Subject: 200 W servo motor with brake

We sell servo drives to builders of small machines, and want an AC servo motor with a holding brake and encoder to go with them under our own name. It will turn belts and ball screws. Some of those axes are vertical, so the load must stay up when power fails. We expect 20,000 a year.

The motor gives 200 W at 3000 rpm, 0.64 N m continuous and 1.92 N m peak. Our drive feeds it 220 V three-phase, 1.7 A continuous and 5.1 A peak. For the brake it has 24 V, plus or minus 10%, at up to 0.5 A. The encoder runs on 5 V and reports 17 bits over a serial link. The brake must hold 1.3 N m, and the shaft may settle by at most 1 degree when the brake takes over.

Machines already have the holes: a 60 mm square face, pilot 50 h7 by 3 mm, and four M5 cap screws on a 70 mm circle, put in from the motor's side. The shaft is 14 h6 by 30 mm with a 5 x 5 x 20 key. It takes 200 N sideways at the middle of the key, 17 mm from the face, and 70 N along its axis. Behind the face there is 115 mm, and above the shaft's centre 55 mm. Please stay under 1.7 kg.

Users make up their own cables, 5.5 to 6.5 mm thick. These leave toward the shaft end and must unplug at the motor. Expect dust and water spray: IP65 on the body, IP40 at the shaft. Leave room for a shaft seal 28 mm across and 4 mm deep.

This is a mid-priced product, so cost counts, but not ahead of reliability. The contract maker is a normal motor works with winding, machining and assembly, and the trade's usual suppliers of metal, plastic, rubber and electronic parts.

The designer's answer:

The face, the shaft and the drive are given. What I can choose is how to fit motor, brake and encoder into 115 mm behind a 60 mm face.

**Torque from a 60 mm square**

The M5 heads fix the body's section. Their holes lie 24.75 mm from the axis each way and a head is 8.5 mm across, so its inner edge is at 20.5 mm. I cut corner channels to 20.2 mm along the whole body. A 55 mm bore then leaves 2.5 mm of wall at the flats.

Inside it goes a 27 mm stack with a 30 mm bore, round a 29 mm rotor. The rated 0.64 N m over 2π x 14.5² x 27 mm³ is a shear stress of 18 kPa, reasonable without a fan.

The winding decides the length. A four-pole distributed winding spans 24 mm of the bore, and I would allow 12 mm of coil head at each end. Coils wound round single teeth stand 4.3 mm above the stack. The difference is 15 mm, which would take this layout from 102 to 117 mm, so I use twelve teeth and ten poles. Each coil has 68 turns of 0.425 mm wire, about 0.477 mm with its enamel, in 17.4 mm²: 68 x π/4 x 0.477² / 17.4 is 70% full, which is tight for a winding needle. Separate tooth segments would wind more easily, but they add joints to the bore and the magnetic path. I keep one-piece sheets, with 1.5 mm between the slot liners for the needle.

I estimate 0.65 N m at 1.7 A hot and 1.92 N m at 5.1 A, so the peak has no reserve. At an estimated 5 ohm between phases, copper loss is 3 x 1.7² x 2.5 = 22 W cold and more when hot, and part of it must leave through the customer's mounting face.

The stack is shrunk into the housing by 0.08 mm. Aluminium outgrows steel by about 0.0006 mm per degree on this diameter, so a 65 degree rise takes half the grip. A 2 mm dowel in the stack's rim therefore carries the torque, about 74 N at peak.

**The shaft and its loads**

A 6202 sits in the flange and a 6000 in the middle plate, 48.2 mm apart between centres. The 200 N acts 25 mm ahead of the front bearing, which puts 104 N on the rear bearing and 304 N on the front. With 70 N of pull and 40 N from the wave washer behind the rear bearing, the front one sees an equivalent load of about 385 N. Against a rating near 7.7 kN that is over 40,000 hours at 3000 rpm, so grease will set the life. Bending at the front bearing is 5 N m on 15 mm, or 15 MPa.

The front bearing is fixed between a shoulder and a circlip; the rear one floats under a wave washer. Outward pull reaches the front bearing through the shaft's collar. Inward push has no shoulder there and relies on the inner ring's 0.01 mm press. That is about 35 MPa over 518 mm², or 1.8 kN at a friction of 0.1, against 70 N.

The rear bearing's boss reaches forward inside the ring board that joins the coils, so the two share the same length.

**Holding a vertical axis**

A permanent-magnet brake has no play, but it releases only within a band of coil current, and my supply varies by 10%. I choose a spring brake and accept some backlash. Six springs of 19.2 N press 115 N on a disc that rubs on both faces at a mean radius of 18.6 mm. At a friction of 0.4 it holds 2 x 0.4 x 115 x 0.0186 = 1.7 N m.

The coil draws 0.32 A. I estimate that, hot and at 21.6 V, it pulls 200 N across the new 0.2 mm gap, and still releases until wear opens the gap to 0.32 mm. By then the springs have lost about 4 N and the disc still holds 1.65 N m.

Three 6.0 mm spacers set that gap: 2.8 mm of armature, 3.0 mm of disc and 0.2 mm of air. Spacers, armature and disc are finished on both faces, because nothing is adjustable. The spacers also take the armature's torque. Play in spline and notches adds up to about 0.55 degrees, 0.3 of it from the spline's 0.05 mm. On the shaft's 8 mm tail, the keyway and the screw thread leave roughly a 6.8 mm tube with a 3 mm hole; 1.92 N m gives 32 MPa there before stress concentration.

**An encoder next to a magnet**

The encoder board lies 14 mm behind the brake's pole face. A magnetic sensor there would read the brake's stray field, so I use a reflective optical disc. Brake dust is then the enemy. A moulded cup encloses the disc, the board is its lid, and the hub runs in the floor with 0.25 mm of radial gap. From the brake's rear face to the end of the cover takes 11.2 mm. The magnets' zero is measured on the test stand and stored on the board, so nothing needs turning into position.

**Frame, plastics and volume**

In steel the housing alone would use up about 0.22 kg more of the 1.7 kg allowed, and would pass the stator's heat to the flange less well. At 20,000 a year an aluminium extrusion suits its constant section. Flange, middle plate and rear cover have ribs, bosses and pockets, so they are die-cast in A380 with draft, and their fits and holes are machined. Stator and rotor sheets, armature and counter plate are stamped. The magnet body and the splined hub are pressed and sintered. The brake disc is moulded phenolic friction compound. The shaft is C45, turned and ground. Bearings, magnets, contacts, springs' wire and fasteners are bought.

**Two cables, kept dry**

A cable that rose straight up and bent over would need more than the 25 mm above the body. Two PBT hoods lead the cables forward instead. Each clamps its cable between arches and a toothed saddle, behind a rubber grommet. Mains and brake contacts stand in separate wells, and the earth pin makes first. O-rings of 1 mm cord, squeezed 20%, seal the three body joints. Foam squeezed from 1 to 0.7 mm between hard stops seals sockets and hoods.

Inside, the six power leads curve round the rear bearing's boss, which gives the slack to push their pins into the socket. The encoder harness lies in a flat loop behind the board. No wire crosses to the rotor.

**Assembly and service**

The stator is wound, potted and shrunk into the housing. The rotor goes into the flange, and the housing passes over it; the 26 mm rear bearing clears the 30 mm bore. The brake is built and tested as a unit, then screwed to the middle plate. With the plate on and the power socket fitted, the brake hub and encoder go on from the rear, the harness is plugged in, and the cover closes. Taking off the cover reaches the encoder. The brake comes off with its plate, but only after its bonded hub has been pulled from the shaft, so that is a repair for the works.

**Check against the brief**

- 0.64 N m at 3000 rpm within 1.7 A, and 1.92 N m within 5.1 A: to be tested, the first on a long heat run. My estimates pass by under 2% and by nothing, which magnet and winding tolerances can use up. Before release the stack must grow by about 3 mm, which adds a tenth and fits the 13 mm still free behind the face; the model still has 27 mm. There is no temperature sensor, so the drive's overload model must protect the winding.
- 17 bits on 5 V: to be tested, with the accuracy.
- Holding 1.3 N m: not shown yet. I calculate 1.65 N m when worn, at an assumed friction of 0.4, and 1.3 N m needs 0.32. The compound's least friction on the zinc-plated plates has to be measured, and stronger springs with a stronger coil, or another compound, chosen if it is lower.
- Brake supply: met, 0.35 A at 26.4 V. Release at 21.6 V: to be tested. Only 0.12 mm of wear is available, or 0.08 mm if the new gap is at its upper limit of 0.24 mm, so this brake holds and must not be used for regular stopping.
- Settling under 1 degree: not met yet. The play is 0.55 degrees at nominal sizes, but the drive must carry the load until the brake has closed; when power fails, the load drops further in that time. Before release, the drive must be made to hold the load from stored energy until then, to be tested by cutting the mains under a hanging load; the brake's closing time, and whether the drive's store lasts that long, have still to be worked out. Spline wear would use up the 0.15 degrees that a play of 0.1 mm in the spline leaves, so it has 0.05 mm, which leaves 0.45 degrees but needs closer tolerances; its wear is to be tested, and whether the moulded disc still slides freely on its hub. Without an anti-rattle spring the disc may tick.
- 200 N and 70 N: met. A notch might triple the 15 MPa of bending to 45 MPa, where C45 endures about 250 MPa; the front bearing's rating gives over 40,000 hours, and its press holds 1.8 kN against the 70 N.
- Face, pilot, screws, shaft and key: met. The 28 by 4 mm seal recess is there.
- 115 mm behind the face: met, 101.7 mm at the encoder socket's rim. 55 mm above centre: met, about 49 mm.
- 1.7 kg: met by estimate, about 1.3 kg: frame 0.33, stator 0.31, rotor with bearings 0.30, brake 0.29, the rest 0.08.
- Unplugging: met, though the encoder cable's clamp opens when it is unplugged. Cables leaving forward: met for power, not for the encoder. The encoder cable starts forward, but the power hood stands 20 mm ahead of it, so it must turn aside at once. There is room for a bend of about 18 mm radius, three times the cable's thickness, where a fixed cable usually needs at least four; the hoods need a new layout before release. Over the power hood, whose top is 48.6 mm above centre, a 6.5 mm cable would reach 55.1 mm, so a way beside it has to be worked out. The model still has the present hood layout. Grip on 5.5 to 6.5 mm cables: to be tested.
- IP65 and IP40: to be tested. At the shaft, only the bearing closes a 1.5 mm gap, so it is ordered with seals, as a 6202-2RS.
- 20,000 a year: the processes suit it. Cost: not costed.
- Your own name: no rating plate is in the model yet. It must be added; the housing's flat sides have room, 38 by 50 mm.

design.py (build123d, millimetres) builds the pieces and their assembly, and ends with product, the parts list, where each made piece names the folder of its shop programs. Its other words: bodies: what moves as one, the first standing still; joins: how the copies of a body hold; joints: a tree, each at 0 in the pose drawn; after: joints that move first; stops: copies that meet at the end of a range; springs: their two ends; cables: drawn only; order: each copy with the way it comes from, and how far; show: about six seconds of the product at work; stands: false if it is held, hung or bolted down; mounted: what a wall, door or bench holds; in_place: wound, tied or threaded where it sits; yearly: how many are made in a year; spec: the ratings, loads, sizes and flows of such a product; drives: what moves each axis; tools: tool points with their payload. Part 1 of 3:

FILE: design.py
"""AC servo motor, 60 mm frame: 200 W, 220 V, 3000 rpm, with holding brake and 17-bit encoder.

Round pieces are built about their own z, which becomes the shaft's axis and points to the rear; their y is up.
Connector pieces are built upright, with x along the shaft. Stations (_X) count from the mounting face,
levels (_Z) from the shaft's axis.
"""
import math

from build123d import *


# ---- Frame
FRAME = 60
FLANGE_T = 7
HOUSING_L = 50.5
PLATE_T = 5.5
COVER_L = 37
HOUSING_X = FLANGE_T
PLATE_X = HOUSING_X + HOUSING_L
COVER_X = PLATE_X + PLATE_T
CHANNEL = 20.2  # from the axis to the walls of the corner channels, which clear the heads of ISO 4762 M5 mounting screws
CHANNEL_R = 4.5
EDGE_R = 1
SCREW_OUT, SCREW_ASIDE = 27, 17  # where the body screws stand
M3_CLEAR, M2_CLEAR = 3.4, 2.4
LEAD_IN = 0.4
FIT = 0.03  # play of a spigot in its register
PRESS = 0.02
CAST_DRAFT, CAST_R = 3, 0.8

# ---- Front flange: 60 mm servo face, pilot 50 h7, four M5 on a circle of 70
FLANGE_CORNER = 3.5
FLANGE_BREAK = 0.3
PILOT_D, PILOT_H = 50, 3
MOUNT_PCD, MOUNT_D = 70, 5.5
RECESS_D, RECESS_FLOOR = 28, 1  # seat for an optional shaft seal
SHAFT_HOLE_D = 18
HEAD_POCKET_D, HEAD_POCKET_H = 6, 3.3
FRONT_BEARING = (15, 21.4, 21.9, 35, 11)  # 6202: bore, inner ring, outer ring's bore, outside, width
FRONT_BEARING_X = 2.5
BEARING_RELIEF_D, BEARING_RELIEF_H = 29, 0.3
CIRCLIP_D, CIRCLIP_SLOT, CIRCLIP_T = 37, 1.6, 1.5  # DIN 472 35 x 1.5
FRONT_BOSS_D, FRONT_BOSS_END = 41, 16.4
FLANGE_WEB = 3  # floor of the cored ring behind the pilot
RIB_T, RIB_END, RIBS = 2, 9, 6

# ---- Spigots with O-rings of 1 mm cord
FRONT_REGISTER_D, REGISTER_D = 54, 55
SPIGOT_L, SHORT_SPIGOT_L, SPIGOT_WALL = 4, 2.8, 2
CORD = 1
GROOVE_W, GROOVE_DEPTH = 1.4, 0.8
GROOVE_LAND, SHORT_GROOVE_LAND = 1, 0.4

# ---- Stator housing
BODY_THREAD_L, BODY_DRILL_L = 8, 10.5
TIP_ROOM_L = 1  # for the tips of the cover screws
WINDOW_R = 2.2
DOWEL_D, DOWEL_L, DOWEL_X, DOWEL_Z = 2, 4, 34.5, 25.5  # ISO 2338; it stands in a keyway of the stator and takes its torque, hot or cold

# ---- Stator: 12 slots, 25 V per 1000 rpm and 5 ohm between phases; hot, 1.7 A gives 0.65 N m and 5.1 A 1.92 N m
STACK_X = 21
SHEET_T, SHEETS = 0.5, 54
STACK_L = SHEET_T * SHEETS
STACK_END = STACK_X + STACK_L
STATOR_D, STATOR_BORE = REGISTER_D + 0.08, 30  # a shrink fit
SLOTS = 12
SLOT_PITCH = 360 / SLOTS
FIRST_TOOTH = 90 + SLOT_PITCH / 2  # a slot lies at the top, under the wire window
TOOTH_W, SHOE_W = 4.4, 5.8
SHOE_TIP, SHOE_ROOT, SLOT_FLOOR = 15.7, 16.4, 24.5  # from the axis, along a tooth
SHOE_R, SLOT_ROOT_R, SLOT_BACK_R = 0.35, 0.5, 8
PEG_R, PEG_HOLE_D, PEG_D, PEG_L, PEGS = 25.9, 1.4, 1.3, 1.5, 3
LINER_T, LINER_END_D = 0.25, STATOR_BORE + 0.2  # it lines the shoes and the slot's mouth too: 2.4 of creepage from coil to steel
INSULATOR_T, INSULATOR_ID, INSULATOR_OD = 1.2, 30.6, 53.2
FENCE_T, FENCE_W, FENCE_H = 1.2, 3.8, 4.5  # holds a coil's head from outside, and carries the ring board
LUG_T, LUG_W, LUG_H = 1, 4.2, 3  # holds it from inside
COIL_FROM, COIL_TO, COIL_BUILD, NEEDLE_GAP = 16.7, 24.1, 3.1, 1.3  # 17.4 mm2 in sides and heads alike, which the enamelled wire fills to 70 %
COIL_TURNS, COIL_WIRE_D, COIL_END_R, COIL_END_ANGLE = 68, 0.425, 21.7, 6
RING_BOARD_OD, RING_BOARD_ID, RING_BOARD_T, RING_BOARD_FLAT = 51.2, 35, 1, 22.7
RING_BOARD_X = STACK_END + FENCE_H
COIL_HOLE_D, COIL_TAIL, PHASE_HOLE_D, SOLDER_TAIL = 0.7, 0.2, 1, 1.2
PHASE_ANGLES = {"W": 270, "V": 330, "U": 210}  # the leads' pads, each over a gap between two coils
POTTING_COVER, POTTING_STEP = 0.6, 0.5  # over the ring board, and back from the front bearing's boss
PHASE_LEAD_D, EARTH_LEAD_D, BRAKE_LEAD_D, SIGNAL_LEAD_D = 1.6, 1.2, 0.9, 0.6  # the phases in their sleeves

# ---- Rotor: 10 surface magnets
POLES = 10
CORE_D, CORE_BORE = 23, 14
PUNCHED_BORE, ROTOR_SEAT_D = CORE_BORE - PRESS, CORE_BORE + 2 * PRESS
CORE_RIB_W, CORE_RIB_H = 1, 0.7
MAGNET_T, MAGNET_ARC, GLUE = 2.7, 30, 0.02
ROTOR_D = 29  # over the glass tape: an air gap of 0.5
BALANCE_D, BALANCE_T = 28, 2

# ---- Shaft: end 14 h6 x 30 with a key DIN 6885 A
SHAFT_D, SHAFT_L, SHAFT_CHAMFER = 14, 30, 0.6
END_THREAD, END_THREAD_L, END_DRILL_L = 4, 8, 11.5
KEY_W, KEY_L, KEY_DEPTH, KEY_X = 5, 20, 3, -17
KEY_ANGLE = -30
COLLAR_D, REAR_COLLAR_D, NECK_D = 18, 13, 9.5
REAR_BEARING = (10, 15.1, 15.7, 26, 8)  # 6000
REAR_BEARING_X = 52.2
HUB_SEAT_D, HUB_X, TAIL_END = 8, 80.5, 90.8  # one seat for brake hub and encoder hub
HUB_KEY_W, HUB_KEY_L, HUB_KEY_DEPTH, HUB_KEY_X = 2, 6, 1.2, 83.6
TAIL_THREAD_L, TAIL_DRILL_L = 7, 9.5
STEP_CHAMFER, STEP_CONE = 0.3, 0.5

# ---- Middle plate, inside
PLATE_FLOOR = 1
REAR_BOSS_D, LIP_HOLE_D = 30.4, 20
SPIGOT_FLARE = 0.7  # takes the edge off the front spigot where the leads pass it
WAVE_OD, WAVE_ID, WAVE_T, WAVE_H = 25.6, 21.4, 0.3, 1.4
WAVE_PRESS = 0.3  # how far the wave washer is drawn into the bearing that it presses
BRAKE_LEAD_R, BRAKE_LEAD_ANGLE, BRAKE_LEAD_HOLE_D, LEAD_SLEEVE_BORE = 18, 285, 2.6, 2
EARTH_R, EARTH_ANGLE = 20.5, 245
LUG_RING_D, LUG_SHEET, LUG_BARREL_D, LUG_NECK, LUG_L = 5.6, 0.6, 2.4, 4.5, 8.5
EARTH_WASHER_D, EARTH_WASHER_T = 6, 0.4

# ---- Brake, spring applied; it is built and tested as a unit
BRAKE_D, BRAKE_BORE, BRAKE_BODY_L = 51, 11, 17
BRAKE_RIM_D, BRAKE_PILOT_L = 52.5, SPIGOT_L + 0.5
COIL_GROOVE_ID, COIL_GROOVE_OD, COIL_GROOVE_H = 25, 40.5, 13.5
POTTING_WALL, BRAKE_COIL_L = 0.35, 12.8
BRAKE_R, SPACER_ANGLE = 23.2, 90  # circle of spacers and springs
MOUNT_R, MOUNT_ANGLE = 22.3, 30
M25, M25_CORE, M25_CLEAR = 2.5, 2.05, 2.7
BRAKE_THREAD_L, BRAKE_DRILL_L = 8, 9.5
# The springs press with 115 N, and the disc holds 1.7 N m at its least static friction of 0.4, against a rating of 1.3.
# Hot and at 21.6 V the coil pulls 200 N across the new gap, and frees the disc until wear has opened the gap to 0.32.
SPRINGS, SPRING_D, SPRING_WIRE, SPRING_COILS, SPRING_FREE = 6, 3.7, 0.65, 11, 13.5
SPRING_POCKET_D, SPRING_POCKET_H = 4, 10
AIR_GAP = 0.2  # within 0.04: spacers, armature and disc are each finished to size on both faces
SPRING_L = SPRING_POCKET_H + AIR_GAP
ARMATURE_D, ARMATURE_T, ARMATURE_BORE = 52, 2.8, 14
NOTCH_PLAY, NOTCH_RELIEF, NOTCH_R = 0.1, 0.3, 1.5
DISC_D, DISC_T, BAND_ID, DISC_RELIEF = 40.4, 3, 34, 0.3  # only the band at its rim rubs
SPLINES, SPLINE_ROOT_D, SPLINE_TIP_D, SPLINE_W, SPLINE_R = 12, 16.4, 19.8, 2.3, 0.4
SPLINE_PLAY, SPLINE_RELIEF = 0.05, 0.3  # the braked shaft has 0.55 degrees of backlash, with the armature's notches
HUB_L, HUB_NOSE_D, HUB_NOSE_L = 6, 13.2, 3
SPACER_D, SPACER_BORE, SPACER_PILOT_D, SPACER_PILOT_L, PILOT_HOLE_H = 5.2, 2.6, 3.8, 2, 2.8  # its pilots stand in reamed holes
SPACER_L = AIR_GAP + ARMATURE_T + DISC_T
COUNTER_T, COUNTER_BORE = ARMATURE_T, 31
LEAD_SLEEVE_X = PLATE_X + PLATE_FLOOR - 0.5
POLE_X = COVER_X + BRAKE_BODY_L
ARMATURE_X = POLE_X + AIR_GAP
DISC_X = ARMATURE_X + ARMATURE_T
COUNTER_X = POLE_X + SPACER_L

# ---- Encoder, reflective optical
# Its base is a cup with the board for a lid, which keeps the brake's dust from disc and sensor.
# Pilots and pegs lead from the rear bearing through the brake to the board, and hold the sensor within 0.15 of its track.
BASE_X = COUNTER_X + COUNTER_T
BASE_D, BASE_T, BASE_WALL, BASE_PLAY = 38, 1.5, 1.2, 0.4
EAR_W = 7.4  # leaves a land round the radius at a post's root
CRUSH_RIBS, CRUSH_RIB_D, CRUSH = 6, 1.2, 0.04  # they centre the moulded pilot, however it shrinks
GAP_SEAL, FACE_SEAL = 0.25, 0.4  # the cup's floor round the hub's neck, and under its flange
POST_R, POST_ANGLE, POST_D, POST_H = 21.5, 60, 5.6, 5.5
BOARD_PEG_R, BOARD_PEG_ANGLE, BOARD_PEG_D, BOARD_PEG_BOSS_D = 16.6, 150, 2, 3
PEG_PLAY, PEG_SLOT_L = 0.05, 2.6  # one peg stands in a hole, the other in a slot
CODE_HUB_NECK, CODE_HUB_BORE_L, CODE_HUB_FLANGE_T, CODE_HUB_L = 12, 4, 1.5, 5.4
CODE_HUB_X = TAIL_END - CODE_HUB_BORE_L  # its screw draws it against the shaft's end face
CODE_HUB_FLANGE = BASE_X + FACE_SEAL - CODE_HUB_X
CODE_HUB_SEAT = CODE_HUB_FLANGE + CODE_HUB_FLANGE_T
CODE_DISC_D, CODE_DISC_T, CODE_TRACK_R, CENTRING_PLAY = 26, 1, 11, 0.2
BOARD_X = BASE_X + POST_H
BOARD_D, BOARD_FLAT, BOARD_T, BOARD_WASHER_D, BOARD_WASHER_T = 50, 22, 1.2, 6, 0.5  # the leads pass its two flats
HEADER_WAYS, HEADER_PITCH = 7, 1  # JST SH
HEADER_W, HEADER_DEPTH, HEADER_H, HEADER_FROM = 9, 4.25, 2.9, 17
HEADER_PLUG_W, HEADER_PLUG_H, HEADER_PLUG_IN, HEADER_PLUG_OUT = 7.8, 1.9, 3, 2

# ---- Rear cover
COVER_DRAFT, COVER_EDGE_R = 0.7, 0.4
COVER_REGISTER_L = SPIGOT_L + 0.5
COVER_ROOM_D, COVER_ROOM_DRAFT, COVER_END_T, COVER_ROOM_R = 54.2, 1.3, 2, 1.5
RELIEF_R, FRONT_RELIEF_L, REAR_RELIEF_L = 3.3, 5.7, 3.4
SEAT_Z = 28.9  # milled seat of the encoder socket
LOCK_WASHER_D, LOCK_WASHER_T = 5.6, 1

# ---- Connectors
GASKET_T, GASKET_GAP = 1, 0.7  # closed-cell EPDM foam, free and squeezed
STOP_D, STOP_PLAY = 4, 0.15  # collars on the sockets carry the screws' force past the foam
LIP, LIP_T = 2, 1  # a socket's rim, beyond its hood
SPIGOT_PLAY, SPIGOT_SHELL = 0.3, 0.8  # a socket's spigot lines the window under it
SKIRT, SKIRT_H = 1.4, 1.6
HOOD_WALL, HOOD_CORNER_R, HOOD_EDGE_R, MOULD_DRAFT = 1.5, 1.6, 0.8, 1
INSIDE_R = HOOD_WALL / 2  # where a moulding's walls meet
ARCH_W, ARCH_H = 7, 6  # cable opening, and the height of its centre
ARCH_LEAN = 3  # its flanks, along which the mould's halves shut on each other
POCKET_D, POCKET_WALL, HOOD_POST_D = 5.6, 1.2, 4.6
GROMMET_W, GROMMET_H, GROMMET_L, GROMMET_BORE, MEMBRANE = 9.6, 10.4, 2.8, 5, 0.9
GROMMET_COLLAR, GROMMET_SQUEEZE = 0.8, 0.4  # the collar centres it in the opening
GROMMET_AT = HOOD_WALL - GROMMET_SQUEEZE / 2
BACK_WALL_X = GROMMET_AT + GROMMET_L - GROMMET_SQUEEZE / 2
# The clamp, for a cable of 5.5 to 6.5: two arches in the hood press it down between the teeth of a saddle
CLAMP_W, CLAMP_CROWN, CLAMP_RIB_X = 5.6, 9.2, 7.6
SADDLE_X, SADDLE_W, SADDLE_TOP, SADDLE_WALL = 4.2, 4.9, 4.3, 1.2
SADDLE_TEETH, SADDLE_TOOTH_L, SADDLE_TOOTH_H = (6.5, 10.1), 1.4, 0.8
WELL_PLAY, KEEPER_T, KEEPER_PLAY = 0.15, 0.9, 0.1  # round a plug's nose, and under the ribs that keep it home
ANCHOR_H, ANCHOR_L = 0.15, 0.8  # a collar or waist anchors a contact in the moulding
WASHER_D, WASHER_T = 5, 0.3
INSERT_D, INSERT_L, INSERT_BOSS_D = 3, 2.5, 5.2


class Power:
    """Six-way connector for the phases, earth and brake. Its own x counts from the hood's front."""
    X = 24
    LENGTH, HALF, NOSE_HALF, FLARE = 36.2, 11.4, 9.2, (4, 13)
    PAD_H = 1.5  # the socket's foot, under its rim
    SOCKET_Z = FRAME / 2 + GASKET_GAP + PAD_H + LIP_T
    SHOULDER, TOP, NOSE_TOP, NOSE_END = 11, 13.8, 15, 14
    ROOT_R = 0.4  # at the roots of the hood's ribs and bosses
    SCREWS, POCKET_FLOORS = [(14.5, 8.8), (14.5, -8.8), (33.4, 0)], (4.8, 4.8, 5.7)
    STOPS = (STOP_D, STOP_D, INSERT_BOSS_D)
    FOOT = [(3, 6.5), (7, 6.5), (11, 12.4), (33, 12.4)]  # half outline
    FOOT_SCREWS = [(19.9, 7.7), (19.9, -7.7)]
    CORING = (10.2, 10.4, 9)  # pocket under the nose: middle, length, width
    WINDOW = [(17, 3.7), (22.5, 3.7), (22.5, 7.9), (30.3, 7.9)]  # half outline of the housing's window
    SPIGOT_L, SADDLE_END = 2.2, 5.4
    # 220 V and 24 V stand in wells of their own, over 6 apart along the surface; the crooked well is the key
    MAINS = [(26.3, 5.7), (26.3, 1.9), (26.3, -1.9), (24.6, -5.5)]  # 1 W, 2 V, 3 U, 4 earth
    PINS = MAINS + [(19, 1.5), (19, -1.5)]  # 5 and 6 brake
    NOSES = [[MAINS[0], *MAINS[2:]], PINS[4:]]
    NOSE_R, SHROUD_T, FLOOR, SHROUD_TOP = 1.75, 1, 1, 5.8
    PIN_D, BARREL_D, BARREL_L, BARREL_TOP, PIN_TOP, EARTH_LEAD = 1, 1.6, 2.4, 0.2, 4.5, 1  # earth makes first and breaks last
    PIN_FOOT = BARREL_TOP - BARREL_L
    # Only the barb at its foot holds a pin; above it the pin is free in its cell, and sways to meet its sleeve
    PIN_FLOAT, BARB_BITE, BARB_LAND, BARB_L = 0.25, 0.08, 0.3, 0.8
    CELL_D = BARREL_D + PIN_FLOAT
    SLEEVE_D, SLEEVE_RECESS, PLUG_FOOT, PLUG_TOP = 1.7, 0.5, 1.2, 7.8
    # The plug runs forward as the clamp's saddle and is screwed into the hood, so that the cable stays held when it is unplugged
    PLATE_T, RAMP, RAMP_HALF, TRAY_X, TRAY_HALF, DECK_X, KEEPER = 1.5, (11, 16), 4.4, 5.7, 7, 20.8, (21.8, 6.2)
    PLUG_SCREWS, PLUG_BOSS_D, PLUG_HOLE_D, PLUG_HOLE_H = [(8.4, 4.9), (8.4, -4.9)], 4, 1.75, 6.5


class Signal:
    """Nine-way connector for the encoder."""
    X = 80
    LENGTH, HALF, NOSE_HALF, FLARE = 19.7, 12.4, 10, (2.5, 12)
    SOCKET_Z = SEAT_Z + GASKET_GAP + LIP_T
    SHOULDER, TOP, NOSE_TOP, NOSE_END = 10.9, 13.6, 12.9, 6
    ROOT_R = 0  # this hood's ribs and bosses stand too close for a radius
    SCREWS, POCKET_FLOORS = [(9.8, 9), (9.8, -9)], (4.2, 4.2)
    STOPS = (STOP_D, STOP_D)
    FOOT_SCREWS = [(15.5, 8.7), (15.5, -8.7)]
    WINDOW_X, WINDOW = 14.6, (6.4, 11.4)  # in the cover; it lets the harness plug through
    SADDLE_END, KEEPER, PLUG_SCREWS = 11.4, (WINDOW_X + 0.5, 4.9), []
    # Two rows in a trapezoid well, which is the key: 1 5 V, 2 0 V, 3 and 4 clock, 7 and 8 data, 9 shield
    PINS = [(13.6 if k % 2 else 15.6, 4 - k) for k in range(9)]
    NOSES = [[PINS[0], PINS[1], PINS[7], PINS[8], PINS[0]]]
    NOSE_R, SHROUD_T, FLOOR, SHROUD_TOP = 1.4, 0.9, 0, 2.9
    PIN_D, PIN_SEAT_T, PIN_FOOT, PIN_TOP = 0.6, 2.2, -3.6, 2.4
    SLEEVE_D, SLEEVE_RECESS, PLUG_FOOT, PLUG_TOP = 1.1, 0.4, 0, 4.4


# ---- Patterns and outlines
def polar(radius, angle):
    return radius * math.cos(math.radians(angle)), radius * math.sin(math.radians(angle))


def turned(point, angle):
    c, s = polar(1, angle)
    return (point[0] * c - point[1] * s, point[0] * s + point[1] * c, *point[2:])


def ring_of(radius, count, start=0):
    return [polar(radius, start + 360 * k / count) for k in range(count)]


def slope(angle, length):
    return length * math.tan(math.radians(angle))


QUARTERS = (0, 90, 180, 270)
LONG_SCREWS = [turned((SCREW_OUT, SCREW_ASIDE), a) for a in QUARTERS]  # through the flange, and through the cover
PLATE_SCREWS = [turned((SCREW_OUT, -SCREW_ASIDE), a) for a in QUARTERS]
BRAKE_MOUNTS = ring_of(MOUNT_R, 3, MOUNT_ANGLE)
SPACERS = ring_of(BRAKE_R, 3, SPACER_ANGLE)
SPRING_SEATS = ring_of(BRAKE_R, SPRINGS)
POSTS = ring_of(POST_R, 3, POST_ANGLE)
BOARD_PEGS = ring_of(BOARD_PEG_R, 2, BOARD_PEG_ANGLE)
TEETH = [FIRST_TOOTH + SLOT_PITCH * k for k in range(SLOTS)]
COIL_ENDS = [polar(COIL_END_R, a + side * COIL_END_ANGLE) for a in TEETH for side in (-1, 1)]
PHASE_PADS = {phase: polar(COIL_END_R, angle) for phase, angle in PHASE_ANGLES.items()}
DOWEL_Y = polar(STATOR_D / 2, FIRST_TOOTH - SLOT_PITCH)[0]  # behind a tooth
FOOT_AT = (Align.CENTER, Align.CENTER, Align.MIN)


def body_corners(grow=0):
    """The frame's section, a square with a channel at each corner: x, y and radius of each corner."""
    half, wall = FRAME / 2 + grow, CHANNEL + grow
    return [turned(c, a) for a in QUARTERS for c in ((half, wall, EDGE_R + grow), (wall, wall, CHANNEL_R - grow), (wall, half, EDGE_R + grow))]


def flange_corners(grow=0):
    half = FRAME / 2 + grow
    cut = FRAME / 2 - FLANGE_CORNER + slope(22.5, grow)
    return [turned(c, a) for a in QUARTERS for c in ((half, cut, 0), (cut, half, 0))]


def slot_corners(inset=0):
    """A slot that lies along x, from inside the bore to its back, with its walls moved inward."""
    bevel = math.degrees(math.atan2((SHOE_W - TOOTH_W) / 2, SHOE_ROOT - SHOE_TIP))
    shift, shoe, tooth, floor = slope(bevel / 2, inset), SHOE_W / 2 + inset, TOOTH_W / 2 + inset, SLOT_FLOOR - inset
    side = [turned(c, -SLOT_PITCH / 2) for c in ((STATOR_BORE / 2 - 1, shoe, 0), (SHOE_TIP + shift, shoe, SHOE_R + inset),
                                                 (SHOE_ROOT + shift, tooth, SHOE_R - inset), (floor, tooth, SLOT_ROOT_R - inset))]
    back = (floor / math.cos(math.radians(SLOT_PITCH / 2)), 0, SLOT_BACK_R - inset)
    return [*side, back, *[(x, -y, r) for x, y, r in reversed(side)]]


def both_sides(half, radius):
    return [*[(x, -y, radius) for x, y in half], *[(x, y, radius) for x, y in reversed(half)]]


def outline(corners):
    with BuildSketch() as face:
        Polygon(*[c[:2] for c in corners], align=None)
        for x, y, radius in corners:
            if radius:
                fillet(face.vertices().sort_by_distance((x, y, 0))[0], radius)
    return face.sketch


def half_section(points):
    """Half section of a round piece from diameter, z and, where it has one, the corner's chamfer."""
    with BuildSketch() as half:
        Polygon(*[(p[0] / 2, p[1]) for p in points], align=None)
        for d, z, *size in points:
            if size:
                chamfer(half.vertices().sort_by_distance((d / 2, z, 0))[0], size[0])
    return Plane.XZ * half.sketch


def level(z, sketch):
    return sketch.moved(Location((0, 0, z)))


def spigot(register, root, way, length=SPIGOT_L, land=GROOVE_LAND):
    """Outside of a spigot with its O-ring groove, from root to tip."""
    d, floor = register - FIT, register - 2 * GROOVE_DEPTH
    return [(d, root), (d, root + way * land), (floor, root + way * land), (floor, root + way * (land + GROOVE_W)),
            (d, root + way * (land + GROOVE_W)), (d, root + way * length, LEAD_IN)]


def drill_tip(d):
    return d / 2 / math.tan(math.radians(70))


def tapped_hole(thread, core, thread_l, drill_l):
    """Half section of a blind thread that goes from z = 0 toward +z."""
    return half_section([(0, 0), (thread, 0), (thread, thread_l), (core, thread_l), (core, drill_l), (0, drill_l + drill_tip(core))])


def ring(outer, inner, length):
    with BuildPart() as part:
        with BuildSketch():
            Circle(outer / 2)
            Circle(inner / 2, mode=Mode.SUBTRACT)
        extrude(amount=length)
    return part.part


# ---- Frame
def flange_coring():
    """The ribbed ring that is cored out between bearing boss and spigot."""
    spigot_end, bore = FLANGE_T + SPIGOT_L, FRONT_REGISTER_D - 2 * SPIGOT_WALL + 0.6
    over = FRONT_BOSS_END + 1
    with BuildPart() as room:
        revolve(half_section([(FRONT_BOSS_D + 2 * slope(2, FRONT_BOSS_END - FLANGE_WEB), FLANGE_WEB), (bore - 2 * slope(CAST_DRAFT, spigot_end - FLANGE_WEB), FLANGE_WEB),
                              (bore + 2 * slope(CAST_DRAFT, over - spigot_end), over), (FRONT_BOSS_D - 2 * slope(2, 1), over)]), Axis.Z)
        with BuildSketch(Plane.XY.offset(FLANGE_WEB - 1)):
            with PolarLocations((FRONT_BOSS_D + bore) / 4, RIBS):
                Rectangle(10, RIB_T + 2 * slope(CAST_DRAFT, RIB_END - FLANGE_WEB + 1))
        extrude(amount=RIB_END - FLANGE_WEB + 1, taper=CAST_DRAFT, mode=Mode.SUBTRACT)
        fillet([e for e in room.edges() if e.bounding_box().max.Z < RIB_END + 1], CAST_R)
    return room.part


def flange_bore():
    seat, seat_end = FRONT_BEARING[3], FRONT_BEARING_X + FRONT_BEARING[4]
    relief = FRONT_BEARING_X - BEARING_RELIEF_H
    return [(seat, FRONT_BOSS_END, LEAD_IN), (seat, seat_end + CIRCLIP_SLOT), (CIRCLIP_D, seat_end + CIRCLIP_SLOT), (CIRCLIP_D, seat_end), (seat, seat_end),
            (seat, FRONT_BEARING_X), (BEARING_RELIEF_D, FRONT_BEARING_X), (BEARING_RELIEF_D, relief), (SHAFT_HOLE_D, relief),
            (SHAFT_HOLE_D, RECESS_FLOOR), (RECESS_D, RECESS_FLOOR), (RECESS_D, -PILOT_H, LEAD_IN)]


def make_front_flange():
    with BuildPart() as flange:
        extrude(outline(flange_corners()), amount=FLANGE_T)
        chamfer(flange.edges().group_by(Axis.Z)[-1], FLANGE_BREAK)
        Cylinder(PILOT_D / 2 - 1, FLANGE_T, align=FOOT_AT, mode=Mode.SUBTRACT)
        revolve(half_section([(PILOT_D, -PILOT_H, LEAD_IN), (PILOT_D, 0), (PILOT_D, FLANGE_T), *spigot(FRONT_REGISTER_D, FLANGE_T, 1),
                              (FRONT_BOSS_D + 4, FLANGE_T + SPIGOT_L), (FRONT_BOSS_D + 4, FRONT_BOSS_END), *flange_bore()]), Axis.Z)
        add(flange_coring(), mode=Mode.SUBTRACT)
        with BuildSketch():
            with PolarLocations(MOUNT_PCD / 2, 4, 45):
                Circle(MOUNT_D / 2)
            with Locations(*LONG_SCREWS):
                Circle(M3_CLEAR / 2)
        extrude(amount=FLANGE_T, mode=Mode.SUBTRACT)
        with BuildSketch():  # pockets for the screw heads, open to the sides
            with PolarLocations(0, 4):
                with Locations((SCREW_OUT + HEAD_POCKET_D / 2, SCREW_ASIDE)):
                    SlotCenterToCenter(HEAD_POCKET_D, HEAD_POCKET_D)
        extrude(amount=HEAD_POCKET_H, mode=Mode.SUBTRACT)
        mouths = flange.edges().filter_by(Axis.Z).filter_by_position(Axis.Z, 0, HEAD_POCKET_H / 2 + FIT)
        chamfer([e for e in mouths if max(abs(e.center().X), abs(e.center().Y)) > FRAME / 2 - FIT], FLANGE_BREAK)
        mounting_face = flange.faces().filter_by(Plane.XY).filter_by_position(Axis.Z, -FIT, FIT)[0]
        chamfer([e for e in mounting_face.edges() if (e @ 0.5).length > PILOT_D / 2 + FIT], FLANGE_BREAK)
    return flange.part


def top_face(height):
    """Plane on top of a round piece, with x along the shaft."""
    return Plane((0, height, 0), x_dir=(0, 0, 1), z_dir=(0, 1, 0))


POWER_THREADS = [(Power.X + x - HOUSING_X, y) for x, y in Power.SCREWS[:2] + Power.FOOT_SCREWS]
SIGNAL_THREADS = [(Signal.X + x - COVER_X, y) for x, y in Signal.SCREWS + Signal.FOOT_SCREWS]
SIGNAL_WINDOW_AT = (Signal.X + Signal.WINDOW_X - COVER_X, 0)
DOWEL_AT = (DOWEL_X - HOUSING_X, DOWEL_Y)
WALL_REACH = 6  # through the top wall


def window_corners(inset=0, start=0):
    """The T-shaped window under the power socket, with its walls moved inward."""
    (front, stem), (step, _), (_, half), (rear, _) = Power.WINDOW
    side = [(front + inset, stem - inset, WINDOW_R - inset), (step + inset, stem - inset, 0.5 + inset),
            (step + inset, half - inset, WINDOW_R - inset), (rear - inset, half - inset, WINDOW_R - inset)]
    return [(start + x, -y, r) for x, y, r in side] + [(start + x, y, r) for x, y, r in reversed(side)]


def make_stator_housing():
    shoulder = STACK_X - HOUSING_X
    with BuildPart() as housing:
        extrude(outline(body_corners()), amount=HOUSING_L)
        revolve(half_section([(0, 0), (FRONT_REGISTER_D + 2 * LEAD_IN, 0), (FRONT_REGISTER_D, LEAD_IN), (FRONT_REGISTER_D, shoulder), (REGISTER_D, shoulder),
                              (REGISTER_D, HOUSING_L - LEAD_IN), (REGISTER_D + 2 * LEAD_IN, HOUSING_L), (0, HOUSING_L)]), Axis.Z, mode=Mode.SUBTRACT)
        with BuildPart(mode=Mode.PRIVATE) as thread:
            revolve(tapped_hole(3, 2.5, BODY_THREAD_L, BODY_DRILL_L), Axis.Z)
        with Locations(*LONG_SCREWS, *[Location((x, y, HOUSING_L), (180, 0, 0)) for x, y in PLATE_SCREWS]):
            add(thread.part, mode=Mode.SUBTRACT)
        with BuildPart(mode=Mode.PRIVATE) as tip_room:
            revolve(half_section([(0, 0), (M3_CLEAR, 0), (M3_CLEAR, -TIP_ROOM_L), (0, -TIP_ROOM_L - drill_tip(M3_CLEAR))]), Axis.Z)
        with Locations(*[(x, y, HOUSING_L) for x, y in LONG_SCREWS]):
            add(tip_room.part, mode=Mode.SUBTRACT)
        with BuildSketch(top_face(FRAME / 2)):
            add(outline(window_corners(start=Power.X - HOUSING_X)))
            with Locations(*POWER_THREADS):
                Circle(1)
            with Locations(DOWEL_AT):
                Circle(DOWEL_D / 2)
        extrude(amount=-WALL_REACH, mode=Mode.SUBTRACT)
    return housing.part


PLATE_BOSS_END = REAR_BEARING_X - PLATE_X
PLATE_LIP = PLATE_BOSS_END + REAR_BEARING[4] + WAVE_H
BRAKE_LEAD_AT = polar(BRAKE_LEAD_R, BRAKE_LEAD_ANGLE)
EARTH_AT = polar(EARTH_R, EARTH_ANGLE)


def plate_coring():
    """The ring between the rear bearing's boss and the spigot, where the wires and the earth lug lie."""
    bore, over, flare = REGISTER_D - 2 * SPIGOT_WALL, PLATE_BOSS_END - 1, SPIGOT_FLARE - SHORT_SPIGOT_L
    mouth = bore + 2 * slope(CAST_DRAFT, PLATE_FLOOR - flare)
    with BuildPart() as room:
        revolve(half_section([(REAR_BOSS_D + 2 * slope(CAST_DRAFT, PLATE_FLOOR - PLATE_BOSS_END), PLATE_FLOOR), (REAR_BOSS_D - 2 * slope(CAST_DRAFT, 1), over),
                              (mouth + 2 * (flare - over), over), (mouth, flare), (bore, PLATE_FLOOR)]), Axis.Z)
        fillet([e for e in room.edges().filter_by(GeomType.CIRCLE) if e.arc_center.Z > over + 1], CAST_R)
    return room.part


def make_middle_plate():
    seat, brake_seat = REAR_BEARING[3], BRAKE_D + FIT
    with BuildPart() as plate:
        extrude(outline(body_corners()), amount=PLATE_T)
        Cylinder(REAR_BOSS_D / 2, PLATE_T, align=FOOT_AT, mode=Mode.SUBTRACT)
        revolve(half_section([(seat, PLATE_BOSS_END, LEAD_IN), (REAR_BOSS_D + 4, PLATE_BOSS_END), (REAR_BOSS_D + 4, -SHORT_SPIGOT_L),
                              *reversed(spigot(REGISTER_D, 0, -1, SHORT_SPIGOT_L, SHORT_GROOVE_LAND)), *spigot(REGISTER_D, PLATE_T, 1),
                              (brake_seat, PLATE_T + SPIGOT_L, LEAD_IN), (brake_seat, PLATE_T), (LIP_HOLE_D, PLATE_T), (LIP_HOLE_D, PLATE_LIP), (seat, PLATE_LIP)]), Axis.Z)
        add(plate_coring(), mode=Mode.SUBTRACT)
        with BuildSketch(Plane.XY.offset(PLATE_T)):
            with Locations(*PLATE_SCREWS):
                Circle(M3_CLEAR / 2)
            with Locations(*LONG_SCREWS, EARTH_AT):
                Circle(3 / 2)
            with Locations(*BRAKE_MOUNTS):
                Circle(M25_CLEAR / 2)
            with Locations(BRAKE_LEAD_AT):
                Circle(BRAKE_LEAD_HOLE_D / 2)
        extrude(amount=-PLATE_T, mode=Mode.SUBTRACT)
    return plate.part


def cover_reliefs(rear, beyond=0):
    """Corner reliefs for the screw heads at one end of the cover."""
    side, floor, way = (1, COVER_L - REAR_RELIEF_L, 1) if rear else (-1, FRONT_RELIEF_L, -1)
    depth, size = (REAR_RELIEF_L if rear else FRONT_RELIEF_L) + beyond, 12
    with BuildPart() as reliefs:
        for angle in QUARTERS:
            for rise in (0, depth):
                grow = slope(CAST_DRAFT, rise)
                with BuildSketch(Plane.XY.offset(floor + way * rise)):
                    with Locations(turned((SCREW_OUT - RELIEF_R + size / 2, side * (SCREW_ASIDE - RELIEF_R + size / 2)), angle)):
                        RectangleRounded(size + 2 * grow, size + 2 * grow, RELIEF_R + grow)
            loft()
    return reliefs.part


def cover_room(beyond=0):
    depth = COVER_L - COVER_END_T
    with BuildPart() as room:
        with Locations((0, 0, -beyond)):
            Cone(COVER_ROOM_D / 2 + slope(COVER_ROOM_DRAFT, beyond), COVER_ROOM_D / 2 - slope(COVER_ROOM_DRAFT, depth), depth + beyond, align=FOOT_AT)
        fillet(room.edges().group_by(Axis.Z)[-1], COVER_ROOM_R)
    return room.part


def cover_skin(stock=0):
    with BuildPart() as skin:
        loft([level(z, outline(body_corners(-slope(COVER_DRAFT, z)))) for z in (-stock, COVER_L)], ruled=True)
        fillet(skin.edges().group_by(Axis.Z)[-1], COVER_EDGE_R)
    return skin.part


def cover_casting(stock=0):
    """The cover as it leaves the die, with stock on its open end."""
    with BuildPart() as cover:
        add(cover_skin(stock))
        add(cover_room(stock + 1), mode=Mode.SUBTRACT)
        add(cover_reliefs(False, stock + 1), mode=Mode.SUBTRACT)
        add(cover_reliefs(True, 1), mode=Mode.SUBTRACT)
    return cover.part


SEAT_FROM, SEAT_W, SEAT_R = Signal.X - LIP - COVER_X - 1, 2 * (Signal.HALF + LIP) + 0.6, 4


def make_rear_cover():
    with BuildPart() as cover:
        add(cover_casting())
        revolve(half_section([(0, 0), (REGISTER_D + 2 * LEAD_IN, 0), (REGISTER_D, LEAD_IN), (REGISTER_D, COVER_REGISTER_L), (0, COVER_REGISTER_L)]), Axis.Z, mode=Mode.SUBTRACT)
        with BuildSketch():
            with Locations(*LONG_SCREWS):
                Circle(M3_CLEAR / 2)
        extrude(amount=COVER_L, mode=Mode.SUBTRACT)
        with BuildSketch(top_face(SEAT_Z)):
            with Locations((SEAT_FROM, 0)):
                RectangleRounded(COVER_L, SEAT_W, SEAT_R, align=(Align.MIN, Align.CENTER))
        extrude(amount=FRAME / 2 - SEAT_Z, mode=Mode.SUBTRACT)
        with BuildSketch(top_face(SEAT_Z)):
            with Locations(SIGNAL_WINDOW_AT):
                RectangleRounded(*Signal.WINDOW, WINDOW_R)
            with Locations(*SIGNAL_THREADS):
                Circle(1)
        extrude(amount=-WALL_REACH - 2, mode=Mode.SUBTRACT)
    return cover.part


# ---- Stator
def slotted_ring(outer, inner):
    """A ring with the stator's slots, and a tooth along x."""
    with BuildSketch() as face:
        Circle(outer / 2)
        Circle(inner / 2, mode=Mode.SUBTRACT)
        slot = outline(slot_corners())
        with PolarLocations(0, SLOTS, SLOT_PITCH / 2):
            add(slot, mode=Mode.SUBTRACT)
    return face.sketch


def stator_outline():
    """The sheet's rim with the dowel's keyway, which is upright in the housing."""
    with BuildSketch() as face:
        Circle(STATOR_D / 2)
        with Locations(Rotation(0, 0, -FIRST_TOOTH) * Location((DOWEL_Y, DOWEL_Z))):
            RectangleRounded(DOWEL_D + 2 * FIT, DOWEL_L, 0.2, align=(Align.CENTER, Align.MIN), mode=Mode.SUBTRACT)
    return face.sketch


def make_stator_sheet():
    with BuildPart() as sheet:
        with BuildSketch():
            add(stator_outline())
            add(slotted_ring(STATOR_D + 1, STATOR_BORE), mode=Mode.INTERSECT)
            with PolarLocations(PEG_R, PEGS):
                Circle(PEG_HOLE_D / 2, mode=Mode.SUBTRACT)
        extrude(amount=SHEET_T)
    return sheet.part


def make_end_insulator():
    with BuildPart() as insulator:
        extrude(slotted_ring(INSULATOR_OD, INSULATOR_ID), amount=INSULATOR_T)
        with BuildSketch(Plane.XY.offset(INSULATOR_T)):
            with PolarLocations(SLOT_FLOOR + 0.1 + FENCE_T / 2, SLOTS):
                Rectangle(FENCE_T, FENCE_W)
        extrude(amount=FENCE_H - INSULATOR_T, taper=MOULD_DRAFT)
        with BuildSketch(Plane.XY.offset(INSULATOR_T)):
            with PolarLocations(SHOE_ROOT - LUG_T / 2, SLOTS):
                Rectangle(LUG_T, LUG_W)
        extrude(amount=LUG_H - INSULATOR_T, taper=MOULD_DRAFT)
        with BuildSketch():
            with PolarLocations(PEG_R, PEGS):
                Circle(PEG_D / 2)
        extrude(amount=-PEG_L, taper=MOULD_DRAFT)
    return insulator.part


LINER_L = STACK_L + 2 * INSULATOR_T


def slot_room(inset):
    with BuildSketch() as room:
        add(outline(slot_corners(inset)))
        Circle(LINER_END_D / 2, mode=Mode.SUBTRACT)
    return room.sketch


def make_slot_liner():
    with BuildPart() as liner:
        with BuildSketch():
            add(slot_room(0))
            add(outline(slot_corners(LINER_T)), mode=Mode.SUBTRACT)
        extrude(amount=LINER_L)
    return liner.part


def make_coil():
    """The turns round one tooth; the bundle fills half of each slot, less the winding needle's way. Every second coil is wound the other way round."""
    inner = TOOTH_W + 2 * LINER_T
    taken = (inner + NEEDLE_GAP) / 2
    full = (COIL_BUILD + taken) / slope(SLOT_PITCH / 2, 1)
    with BuildPart() as coil:
        for reach, build in ((COIL_FROM, slope(SLOT_PITCH / 2, COIL_FROM) - taken), (full, COIL_BUILD), (COIL_TO, COIL_BUILD)):
            with BuildSketch(Plane.YZ.offset(reach)):
                with Locations((0, STACK_L / 2)):
                    RectangleRounded(inner + 2 * build, LINER_L + 2 * build, build + 0.1)
        loft(ruled=True)
        with Locations((COIL_TO, 0, STACK_L / 2)):
            Box(COIL_TO, inner, LINER_L, mode=Mode.SUBTRACT)
        with BuildSketch(Plane.XY.offset(STACK_L + INSULATOR_T + 1)):
            with Locations(*[polar(COIL_END_R, side * COIL_END_ANGLE) for side in (-1, 1)]):
                Circle(COIL_WIRE_D / 2)
        extrude(amount=FENCE_H - INSULATOR_T - 1 + RING_BOARD_T + COIL_TAIL)
    return coil.part


def ring_board_outline():
    with BuildSketch() as face:
        Circle(RING_BOARD_OD / 2)
        Circle(RING_BOARD_ID / 2, mode=Mode.SUBTRACT)
        with Locations((0, RING_BOARD_FLAT)):  # lets the leads pass
            Rectangle(RING_BOARD_OD, RING_BOARD_OD, align=(Align.CENTER, Align.MIN), mode=Mode.SUBTRACT)
    return face.sketch


def make_stator_potting():
    """Resin cast round the winding: through the slots, over the coils' heads, and over the ring board with its joints."""
    board = STACK_L + FENCE_H
    with BuildPart() as potting:
        with BuildSketch(mode=Mode.PRIVATE) as heads:
            RegularPolygon(SLOT_FLOOR, SLOTS, major_radius=False)
            RegularPolygon(SHOE_ROOT, SLOTS, major_radius=False, mode=Mode.SUBTRACT)
        extrude(level(-FENCE_H, heads.sketch), amount=FENCE_H - INSULATOR_T)
        extrude(level(STACK_L + INSULATOR_T, heads.sketch), amount=FENCE_H - INSULATOR_T + RING_BOARD_T + POTTING_COVER)
        slot = slot_room(LINER_T)
        with BuildSketch(Plane.XY.offset(-INSULATOR_T)):
            with PolarLocations(0, SLOTS, FIRST_TOOTH + SLOT_PITCH / 2):
                add(slot)
        extrude(amount=LINER_L)
        with Locations((0, 0, -FENCE_H)):
            Cylinder(FRONT_BOSS_D / 2 + POTTING_STEP, POTTING_STEP, align=FOOT_AT, mode=Mode.SUBTRACT)
        extrude(level(board, ring_board_outline()), amount=RING_BOARD_T, mode=Mode.SUBTRACT)
        with Locations((0, RING_BOARD_FLAT, board)):
            Box(RING_BOARD_OD, RING_BOARD_OD, FENCE_H, align=(Align.CENTER, Align.MIN, Align.MIN), mode=Mode.SUBTRACT)
        coil = make_coil()
        with PolarLocations(0, SLOTS, FIRST_TOOTH):
            add(coil, mode=Mode.SUBTRACT)
        with Locations(*[(x, y, board - SOLDER_TAIL) for x, y in PHASE_PADS.values()]):  # the room of the phase leads' ends, which are cast in
            Cylinder(PHASE_LEAD_D - 0.2, SOLDER_TAIL + RING_BOARD_T + POTTING_COVER, align=FOOT_AT, mode=Mode.SUBTRACT)
    return potting.part


def make_ring_board():
    with BuildPart() as board:
        with BuildSketch():
            add(ring_board_outline())
            with Locations(*COIL_ENDS):
                Circle(COIL_HOLE_D / 2, mode=Mode.SUBTRACT)
            with Locations(*PHASE_PADS.values()):
                Circle(PHASE_HOLE_D / 2, mode=Mode.SUBTRACT)
        extrude(amount=RING_BOARD_T)
    return board.part


def make_earth_lug():
    with BuildPart() as lug:
        with BuildSketch():
            Circle(LUG_RING_D / 2)
            Rectangle(LUG_NECK + 1, LUG_BARREL_D - 0.6, align=(Align.MIN, Align.CENTER))
            Circle(3.2 / 2, mode=Mode.SUBTRACT)
        extrude(amount=LUG_SHEET)
        with BuildSketch(Plane.YZ.offset(LUG_NECK)):
            with Locations((0, LUG_BARREL_D / 2 + 0.05)):
                Circle(LUG_BARREL_D / 2)
                Circle(LUG_BARREL_D / 2 - LUG_SHEET + 0.05, mode=Mode.SUBTRACT)
        extrude(amount=LUG_L - LUG_NECK)
    return lug.part


# ---- Rotor
SHAFT_STEPS = [  # diameter, and where it ends
    (SHAFT_D, RECESS_FLOOR), (FRONT_BEARING[0] + PRESS / 2, FRONT_BEARING_X + FRONT_BEARING[4]), (COLLAR_D, STACK_X - BALANCE_T),
    (ROTOR_SEAT_D, STACK_END + BALANCE_T + STEP_CONE), (REAR_COLLAR_D, REAR_BEARING_X), (REAR_BEARING[0] + PRESS / 2, REAR_BEARING_X + REAR_BEARING[4] + STEP_CONE),
    (NECK_D, HUB_X), (HUB_SEAT_D - PRESS, TAIL_END)]


def shaft_profile():
    """Diameter, z and chamfer from tip to tail; a shoulder is chamfered, and a low step is a lead-in cone."""
    points = [(SHAFT_D, -SHAFT_L, SHAFT_CHAMFER)]
    for (d, z), (following, _) in zip(SHAFT_STEPS, SHAFT_STEPS[1:]):
        if abs(d - following) / 2 < STEP_CONE + 0.1:
            points += [(d, z - STEP_CONE), (following, z)]
        else:
            points += [(d, z), (following, z, STEP_CHAMFER)] if following > d else [(d, z, STEP_CHAMFER), (following, z)]
    return points + [(*SHAFT_STEPS[-1], STEP_CHAMFER)]


def make_shaft():
    with BuildPart() as shaft:
        revolve(half_section([(0, -SHAFT_L), *shaft_profile(), (0, TAIL_END)]), Axis.Z)
        revolve(level(-SHAFT_L, tapped_hole(END_THREAD, 3.3, END_THREAD_L, END_DRILL_L)), Axis.Z, mode=Mode.SUBTRACT)
        revolve(tapped_hole(3, 2.5, TAIL_THREAD_L, TAIL_DRILL_L).moved(Location((0, 0, TAIL_END), (180, 0, 0))), Axis.Z, mode=Mode.SUBTRACT)
        for d, width, length, depth, z in ((SHAFT_D, KEY_W, KEY_L, KEY_DEPTH, KEY_X), (HUB_SEAT_D, HUB_KEY_W, HUB_KEY_L, HUB_KEY_DEPTH, HUB_KEY_X)):
            with BuildSketch(Plane.YZ.offset(d / 2 - depth)):
                with Locations((0, z)):
                    SlotOverall(length - PRESS, width - PRESS, rotation=90)
            extrude(amount=depth + 1, mode=Mode.SUBTRACT)
    return shaft.part


def rotor_sheet_outline():
    with BuildSketch() as face:
        Circle(CORE_D / 2)
        with PolarLocations(CORE_D / 2, POLES):  # ribs space the magnets
            RectangleRounded(2 * CORE_RIB_H, CORE_RIB_W, 0.25)
    return face.sketch


def make_rotor_sheet():
    with BuildPart() as sheet:
        with BuildSketch():
            add(rotor_sheet_outline())
            Circle(PUNCHED_BORE / 2, mode=Mode.SUBTRACT)
        extrude(amount=SHEET_T)
    return sheet.part


def make_magnet():
    with BuildPart() as magnet:
        with BuildSketch(Plane.XZ):
            with Locations((CORE_D / 2 + GLUE, 0)):
                Rectangle(MAGNET_T - GLUE, STACK_L, align=Align.MIN)
        revolve(axis=Axis.Z, revolution_arc=MAGNET_ARC)
    return magnet.part


def make_magnet_wrap():
    return ring(ROTOR_D, CORE_D + 2 * MAGNET_T, STACK_L)


def make_balance_plate():
    return ring(BALANCE_D, CORE_BORE, BALANCE_T)


# ---- Brake
def make_magnet_body():
    floor = BRAKE_BODY_L - COIL_GROOVE_H
    with BuildPart() as body:
        revolve(half_section([(BRAKE_BORE, 0), (BRAKE_D, 0, LEAD_IN), (BRAKE_D, BRAKE_PILOT_L), (BRAKE_RIM_D, BRAKE_PILOT_L), (BRAKE_RIM_D, BRAKE_BODY_L),
                              (COIL_GROOVE_OD, BRAKE_BODY_L), (COIL_GROOVE_OD, floor), (COIL_GROOVE_ID, floor), (COIL_GROOVE_ID, BRAKE_BODY_L), (BRAKE_BORE, BRAKE_BODY_L)]), Axis.Z)
        with BuildPart(mode=Mode.PRIVATE) as thread:
            revolve(tapped_hole(M25, M25_CORE, BRAKE_THREAD_L, BRAKE_DRILL_L), Axis.Z)
        with Locations(*BRAKE_MOUNTS, *[Location((x, y, BRAKE_BODY_L), (180, 0, 0)) for x, y in SPACERS]):
            add(thread.part, mode=Mode.SUBTRACT)
        with Locations(BRAKE_LEAD_AT):
            Cylinder(BRAKE_LEAD_HOLE_D / 2, floor, align=FOOT_AT, mode=Mode.SUBTRACT)
        for places, d, depth in ((SPRING_SEATS, SPRING_POCKET_D, SPRING_POCKET_H), (SPACERS, SPACER_PILOT_D, PILOT_HOLE_H)):
            with Locations(*[(x, y, BRAKE_BODY_L - depth) for x, y in places]):
                Cylinder(d / 2, depth, align=FOOT_AT, mode=Mode.SUBTRACT)
        chamfer([e for e in body.edges().filter_by(GeomType.CIRCLE).group_by(Axis.Z)[-1] if abs(2 * e.radius - SPRING_POCKET_D) < FIT], STEP_CHAMFER)
    return body.part


def make_brake_coil():
    return ring(COIL_GROOVE_OD - 2 * POTTING_WALL, COIL_GROOVE_ID + 2 * POTTING_WALL, BRAKE_COIL_L)


def make_coil_potting():
    with BuildPart() as potting:
        add(ring(COIL_GROOVE_OD, COIL_GROOVE_ID, COIL_GROOVE_H - 0.3))
        add(make_brake_coil(), mode=Mode.SUBTRACT)
    return potting.part


def make_lead_sleeve():
    return ring(BRAKE_LEAD_HOLE_D - FIT, LEAD_SLEEVE_BORE, POLE_X - COIL_GROOVE_H - LEAD_SLEEVE_X)


def make_brake_spring():
    return ring(SPRING_D, SPRING_D - 2 * SPRING_WIRE, SPRING_L)


def armature_outline():
    """Three notches slide on the spacers, which take the armature's torque."""
    width = SPACER_D + NOTCH_PLAY
    with BuildSketch() as face:
        Circle(ARMATURE_D / 2)
        with PolarLocations(BRAKE_R - NOTCH_RELIEF + width, 3, SPACER_ANGLE):
            SlotCenterToCenter(2 * width, width, mode=Mode.SUBTRACT)
        fillet([v for v in face.vertices() if math.hypot(v.X, v.Y) > ARMATURE_D / 2 - 0.01 and abs(v.Y) > 0.01], NOTCH_R)
    return face.sketch

def make_armature():
    with BuildPart() as armature:
        with BuildSketch():
            add(armature_outline())
            Circle(ARMATURE_BORE / 2, mode=Mode.SUBTRACT)
        extrude(amount=ARMATURE_T)
    return armature.part


def make_counter_plate():
    with BuildPart() as plate:
        with BuildSketch():
            Circle(ARMATURE_D / 2)
            Circle(COUNTER_BORE / 2, mode=Mode.SUBTRACT)
            with Locations(*SPACERS):
                Circle(SPACER_PILOT_D / 2, mode=Mode.SUBTRACT)
            with Locations(*POSTS):
                Circle(M25 / 2, mode=Mode.SUBTRACT)
        extrude(amount=COUNTER_T)
    return plate.part


def spacer_profile():
    pilot, top = SPACER_PILOT_D - PRESS, SPACER_L + SPACER_PILOT_L
    return [(pilot, -SPACER_PILOT_L, STEP_CHAMFER), (pilot, 0), (SPACER_D, 0), (SPACER_D, SPACER_L), (pilot, SPACER_L), (pilot, top, STEP_CHAMFER)]


def make_brake_spacer():
    with BuildPart() as spacer:
        revolve(half_section([(SPACER_BORE, -SPACER_PILOT_L), *spacer_profile(), (SPACER_BORE, SPACER_L + SPACER_PILOT_L)]), Axis.Z)
    return spacer.part


def spline_outline(flanks=0, radial=0):
    """The hub's straight-sided teeth, grown on each flank and along the radius."""
    half = SPLINE_W / 2 + flanks
    root = math.sqrt((SPLINE_ROOT_D / 2 + radial) ** 2 - half ** 2)
    tooth = both_sides([(root, half), (SPLINE_TIP_D / 2 + radial, half)], 0)
    with BuildSketch() as face:
        Polygon(*[turned(c[:2], 360 * k / SPLINES) for k in range(SPLINES) for c in tooth], align=None)
        fillet(face.vertices(), SPLINE_R)
    return face.sketch


def hub_bore(d=HUB_SEAT_D):
    with BuildSketch() as face:
        Circle(d / 2)
        Rectangle(HUB_SEAT_D / 2 + HUB_KEY_W - HUB_KEY_DEPTH + 0.2, HUB_KEY_W + FIT, align=(Align.MIN, Align.CENTER))
    return face.sketch


def hub_blank():
    """A nose that passes the armature, and the spline with a lead-in that ends in a flat."""
    flat, teeth = STEP_CHAMFER / 2, HUB_NOSE_L + STEP_CHAMFER
    with BuildPart() as blank:
        Cylinder(HUB_NOSE_D / 2, HUB_NOSE_L, align=FOOT_AT)
        loft([level(z, spline_outline(-inset, -inset)) for z, inset in ((HUB_NOSE_L, flat + STEP_CHAMFER), (teeth, flat))], ruled=True)
        extrude(level(teeth, spline_outline()), amount=HUB_L - teeth, dir=(0, 0, 1))
    return blank.part


def make_brake_hub():
    with BuildPart() as hub:
        add(hub_blank())
        extrude(hub_bore(), amount=HUB_L, mode=Mode.SUBTRACT)
    return hub.part


def make_brake_disc(stock=0):
    """One piece of friction compound, with stock on both faces of its band."""
    web, low, high = BAND_ID - 4 * DISC_RELIEF, -stock, DISC_T + stock
    with BuildPart() as disc:
        revolve(half_section([(0, DISC_RELIEF), (web, DISC_RELIEF), (BAND_ID + 4 * stock, low), (DISC_D, low), (DISC_D, high), (BAND_ID + 4 * stock, high),
                              (web, DISC_T - DISC_RELIEF), (0, DISC_T - DISC_RELIEF)]), Axis.Z)
        extrude(spline_outline(SPLINE_PLAY / 2, SPLINE_RELIEF), amount=DISC_T, dir=(0, 0, 1), mode=Mode.SUBTRACT)
    return disc.part


# ---- Encoder
def make_encoder_base():
    pilot, inside, bore = COUNTER_BORE - BASE_PLAY, COUNTER_BORE - 2 * BASE_WALL, CODE_HUB_NECK + 2 * GAP_SEAL
    lean, rise = 2 * slope(MOULD_DRAFT, POST_H), POST_H - BASE_T
    with BuildPart() as base:
        with BuildSketch() as plan:
            Circle(BASE_D / 2)
            with PolarLocations(POST_R - POST_D / 2, 3, POST_ANGLE):
                SlotCenterToCenter(POST_D, EAR_W)
            fillet([v for v in plan.vertices() if abs(math.hypot(v.X, v.Y) - BASE_D / 2) < FIT and abs(v.Y) > FIT], INSIDE_R)
            Circle(pilot / 2, mode=Mode.SUBTRACT)
        extrude(amount=BASE_T)
        revolve(half_section([(bore, -BASE_T), (pilot, -BASE_T, LEAD_IN), (pilot, 0), (COUNTER_BORE + lean, 0), (COUNTER_BORE, POST_H),
                              (inside, POST_H), (inside - lean, 0), (bore, 0)]), Axis.Z)
        with BuildPart(mode=Mode.PRIVATE) as rib:
            revolve(half_section([(0, -BASE_T), (CRUSH_RIB_D, -BASE_T, STEP_CHAMFER), (CRUSH_RIB_D, 0), (0, 0)]), Axis.Z)
        with PolarLocations((COUNTER_BORE - CRUSH_RIB_D) / 2 + CRUSH, CRUSH_RIBS):
            add(rib.part)
        for places, d in ((POSTS, POST_D), (BOARD_PEGS, BOARD_PEG_BOSS_D)):
            with Locations(*[(x, y, BASE_T) for x, y in places]):
                Cone(d / 2, d / 2 - slope(MOULD_DRAFT, rise), rise, align=FOOT_AT)
        for x, y in ring_of(COUNTER_BORE / 2, len(BOARD_PEGS), BOARD_PEG_ANGLE):  # where each peg's boss meets the cup
            fillet(base.edges().filter_by_position(Axis.Z, BASE_T + 1, POST_H - 1).sort_by_distance((x, y, POST_H / 2))[:2], BASE_WALL)
        floor, flange = base.faces().filter_by(Plane.XY).filter_by(lambda f: f.normal_at().Z > 0).sort_by(Axis.Z)[:2]
        fillet([e for root in (floor.outer_wire(), *flange.inner_wires()) for e in root.edges()], INSIDE_R)  # round cup and posts
        with Locations(*[(x, y, POST_H) for x, y in BOARD_PEGS]):
            Cylinder((BOARD_PEG_D - PEG_PLAY) / 2, BOARD_T, align=FOOT_AT)
        chamfer(base.edges().group_by(Axis.Z)[-1], STEP_CHAMFER)
        with Locations(*POSTS):
            Cone(M25_CLEAR / 2 + slope(MOULD_DRAFT, POST_H), M25_CLEAR / 2, POST_H, align=FOOT_AT, mode=Mode.SUBTRACT)
    return base.part


def make_encoder_hub():
    with BuildPart() as hub:
        revolve(half_section([(HUB_SEAT_D, 0, STEP_CHAMFER), (CODE_HUB_NECK, 0, STEP_CHAMFER), (CODE_HUB_NECK, CODE_HUB_FLANGE), (CODE_DISC_D, CODE_HUB_FLANGE),
                              (CODE_DISC_D, CODE_HUB_SEAT), (CODE_HUB_NECK, CODE_HUB_SEAT), (CODE_HUB_NECK, CODE_HUB_L, STEP_CHAMFER), (M3_CLEAR, CODE_HUB_L),
                              (M3_CLEAR, CODE_HUB_BORE_L), (HUB_SEAT_D, CODE_HUB_BORE_L)]), Axis.Z)
    return hub.part


def make_code_disc():
    bore = CODE_HUB_NECK + CENTRING_PLAY
    with BuildPart() as disc:
        revolve(half_section([(bore, 0, 0.2), (CODE_DISC_D, 0), (CODE_DISC_D, CODE_DISC_T), (bore, CODE_DISC_T)]), Axis.Z)
    return disc.part


def make_encoder_board():
    """Its parts stand on its own +z side, which faces the code disc."""
    with BuildPart() as board:
        with BuildSketch():
            Circle(BOARD_D / 2)
            with Locations((-BOARD_FLAT, BOARD_FLAT)):
                Rectangle(BOARD_D, BOARD_D, align=(Align.MIN, Align.MAX), mode=Mode.INTERSECT)
            for places, d in ((POSTS, M25_CLEAR), (BOARD_PEGS[:1], BOARD_PEG_D)):
                with Locations(*[(-x, y) for x, y in places]):
                    Circle(d / 2, mode=Mode.SUBTRACT)
            with PolarLocations(BOARD_PEG_R, 1, -BOARD_PEG_ANGLE):
                SlotOverall(PEG_SLOT_L, BOARD_PEG_D, mode=Mode.SUBTRACT)
        extrude(amount=BOARD_T)
    return board.part
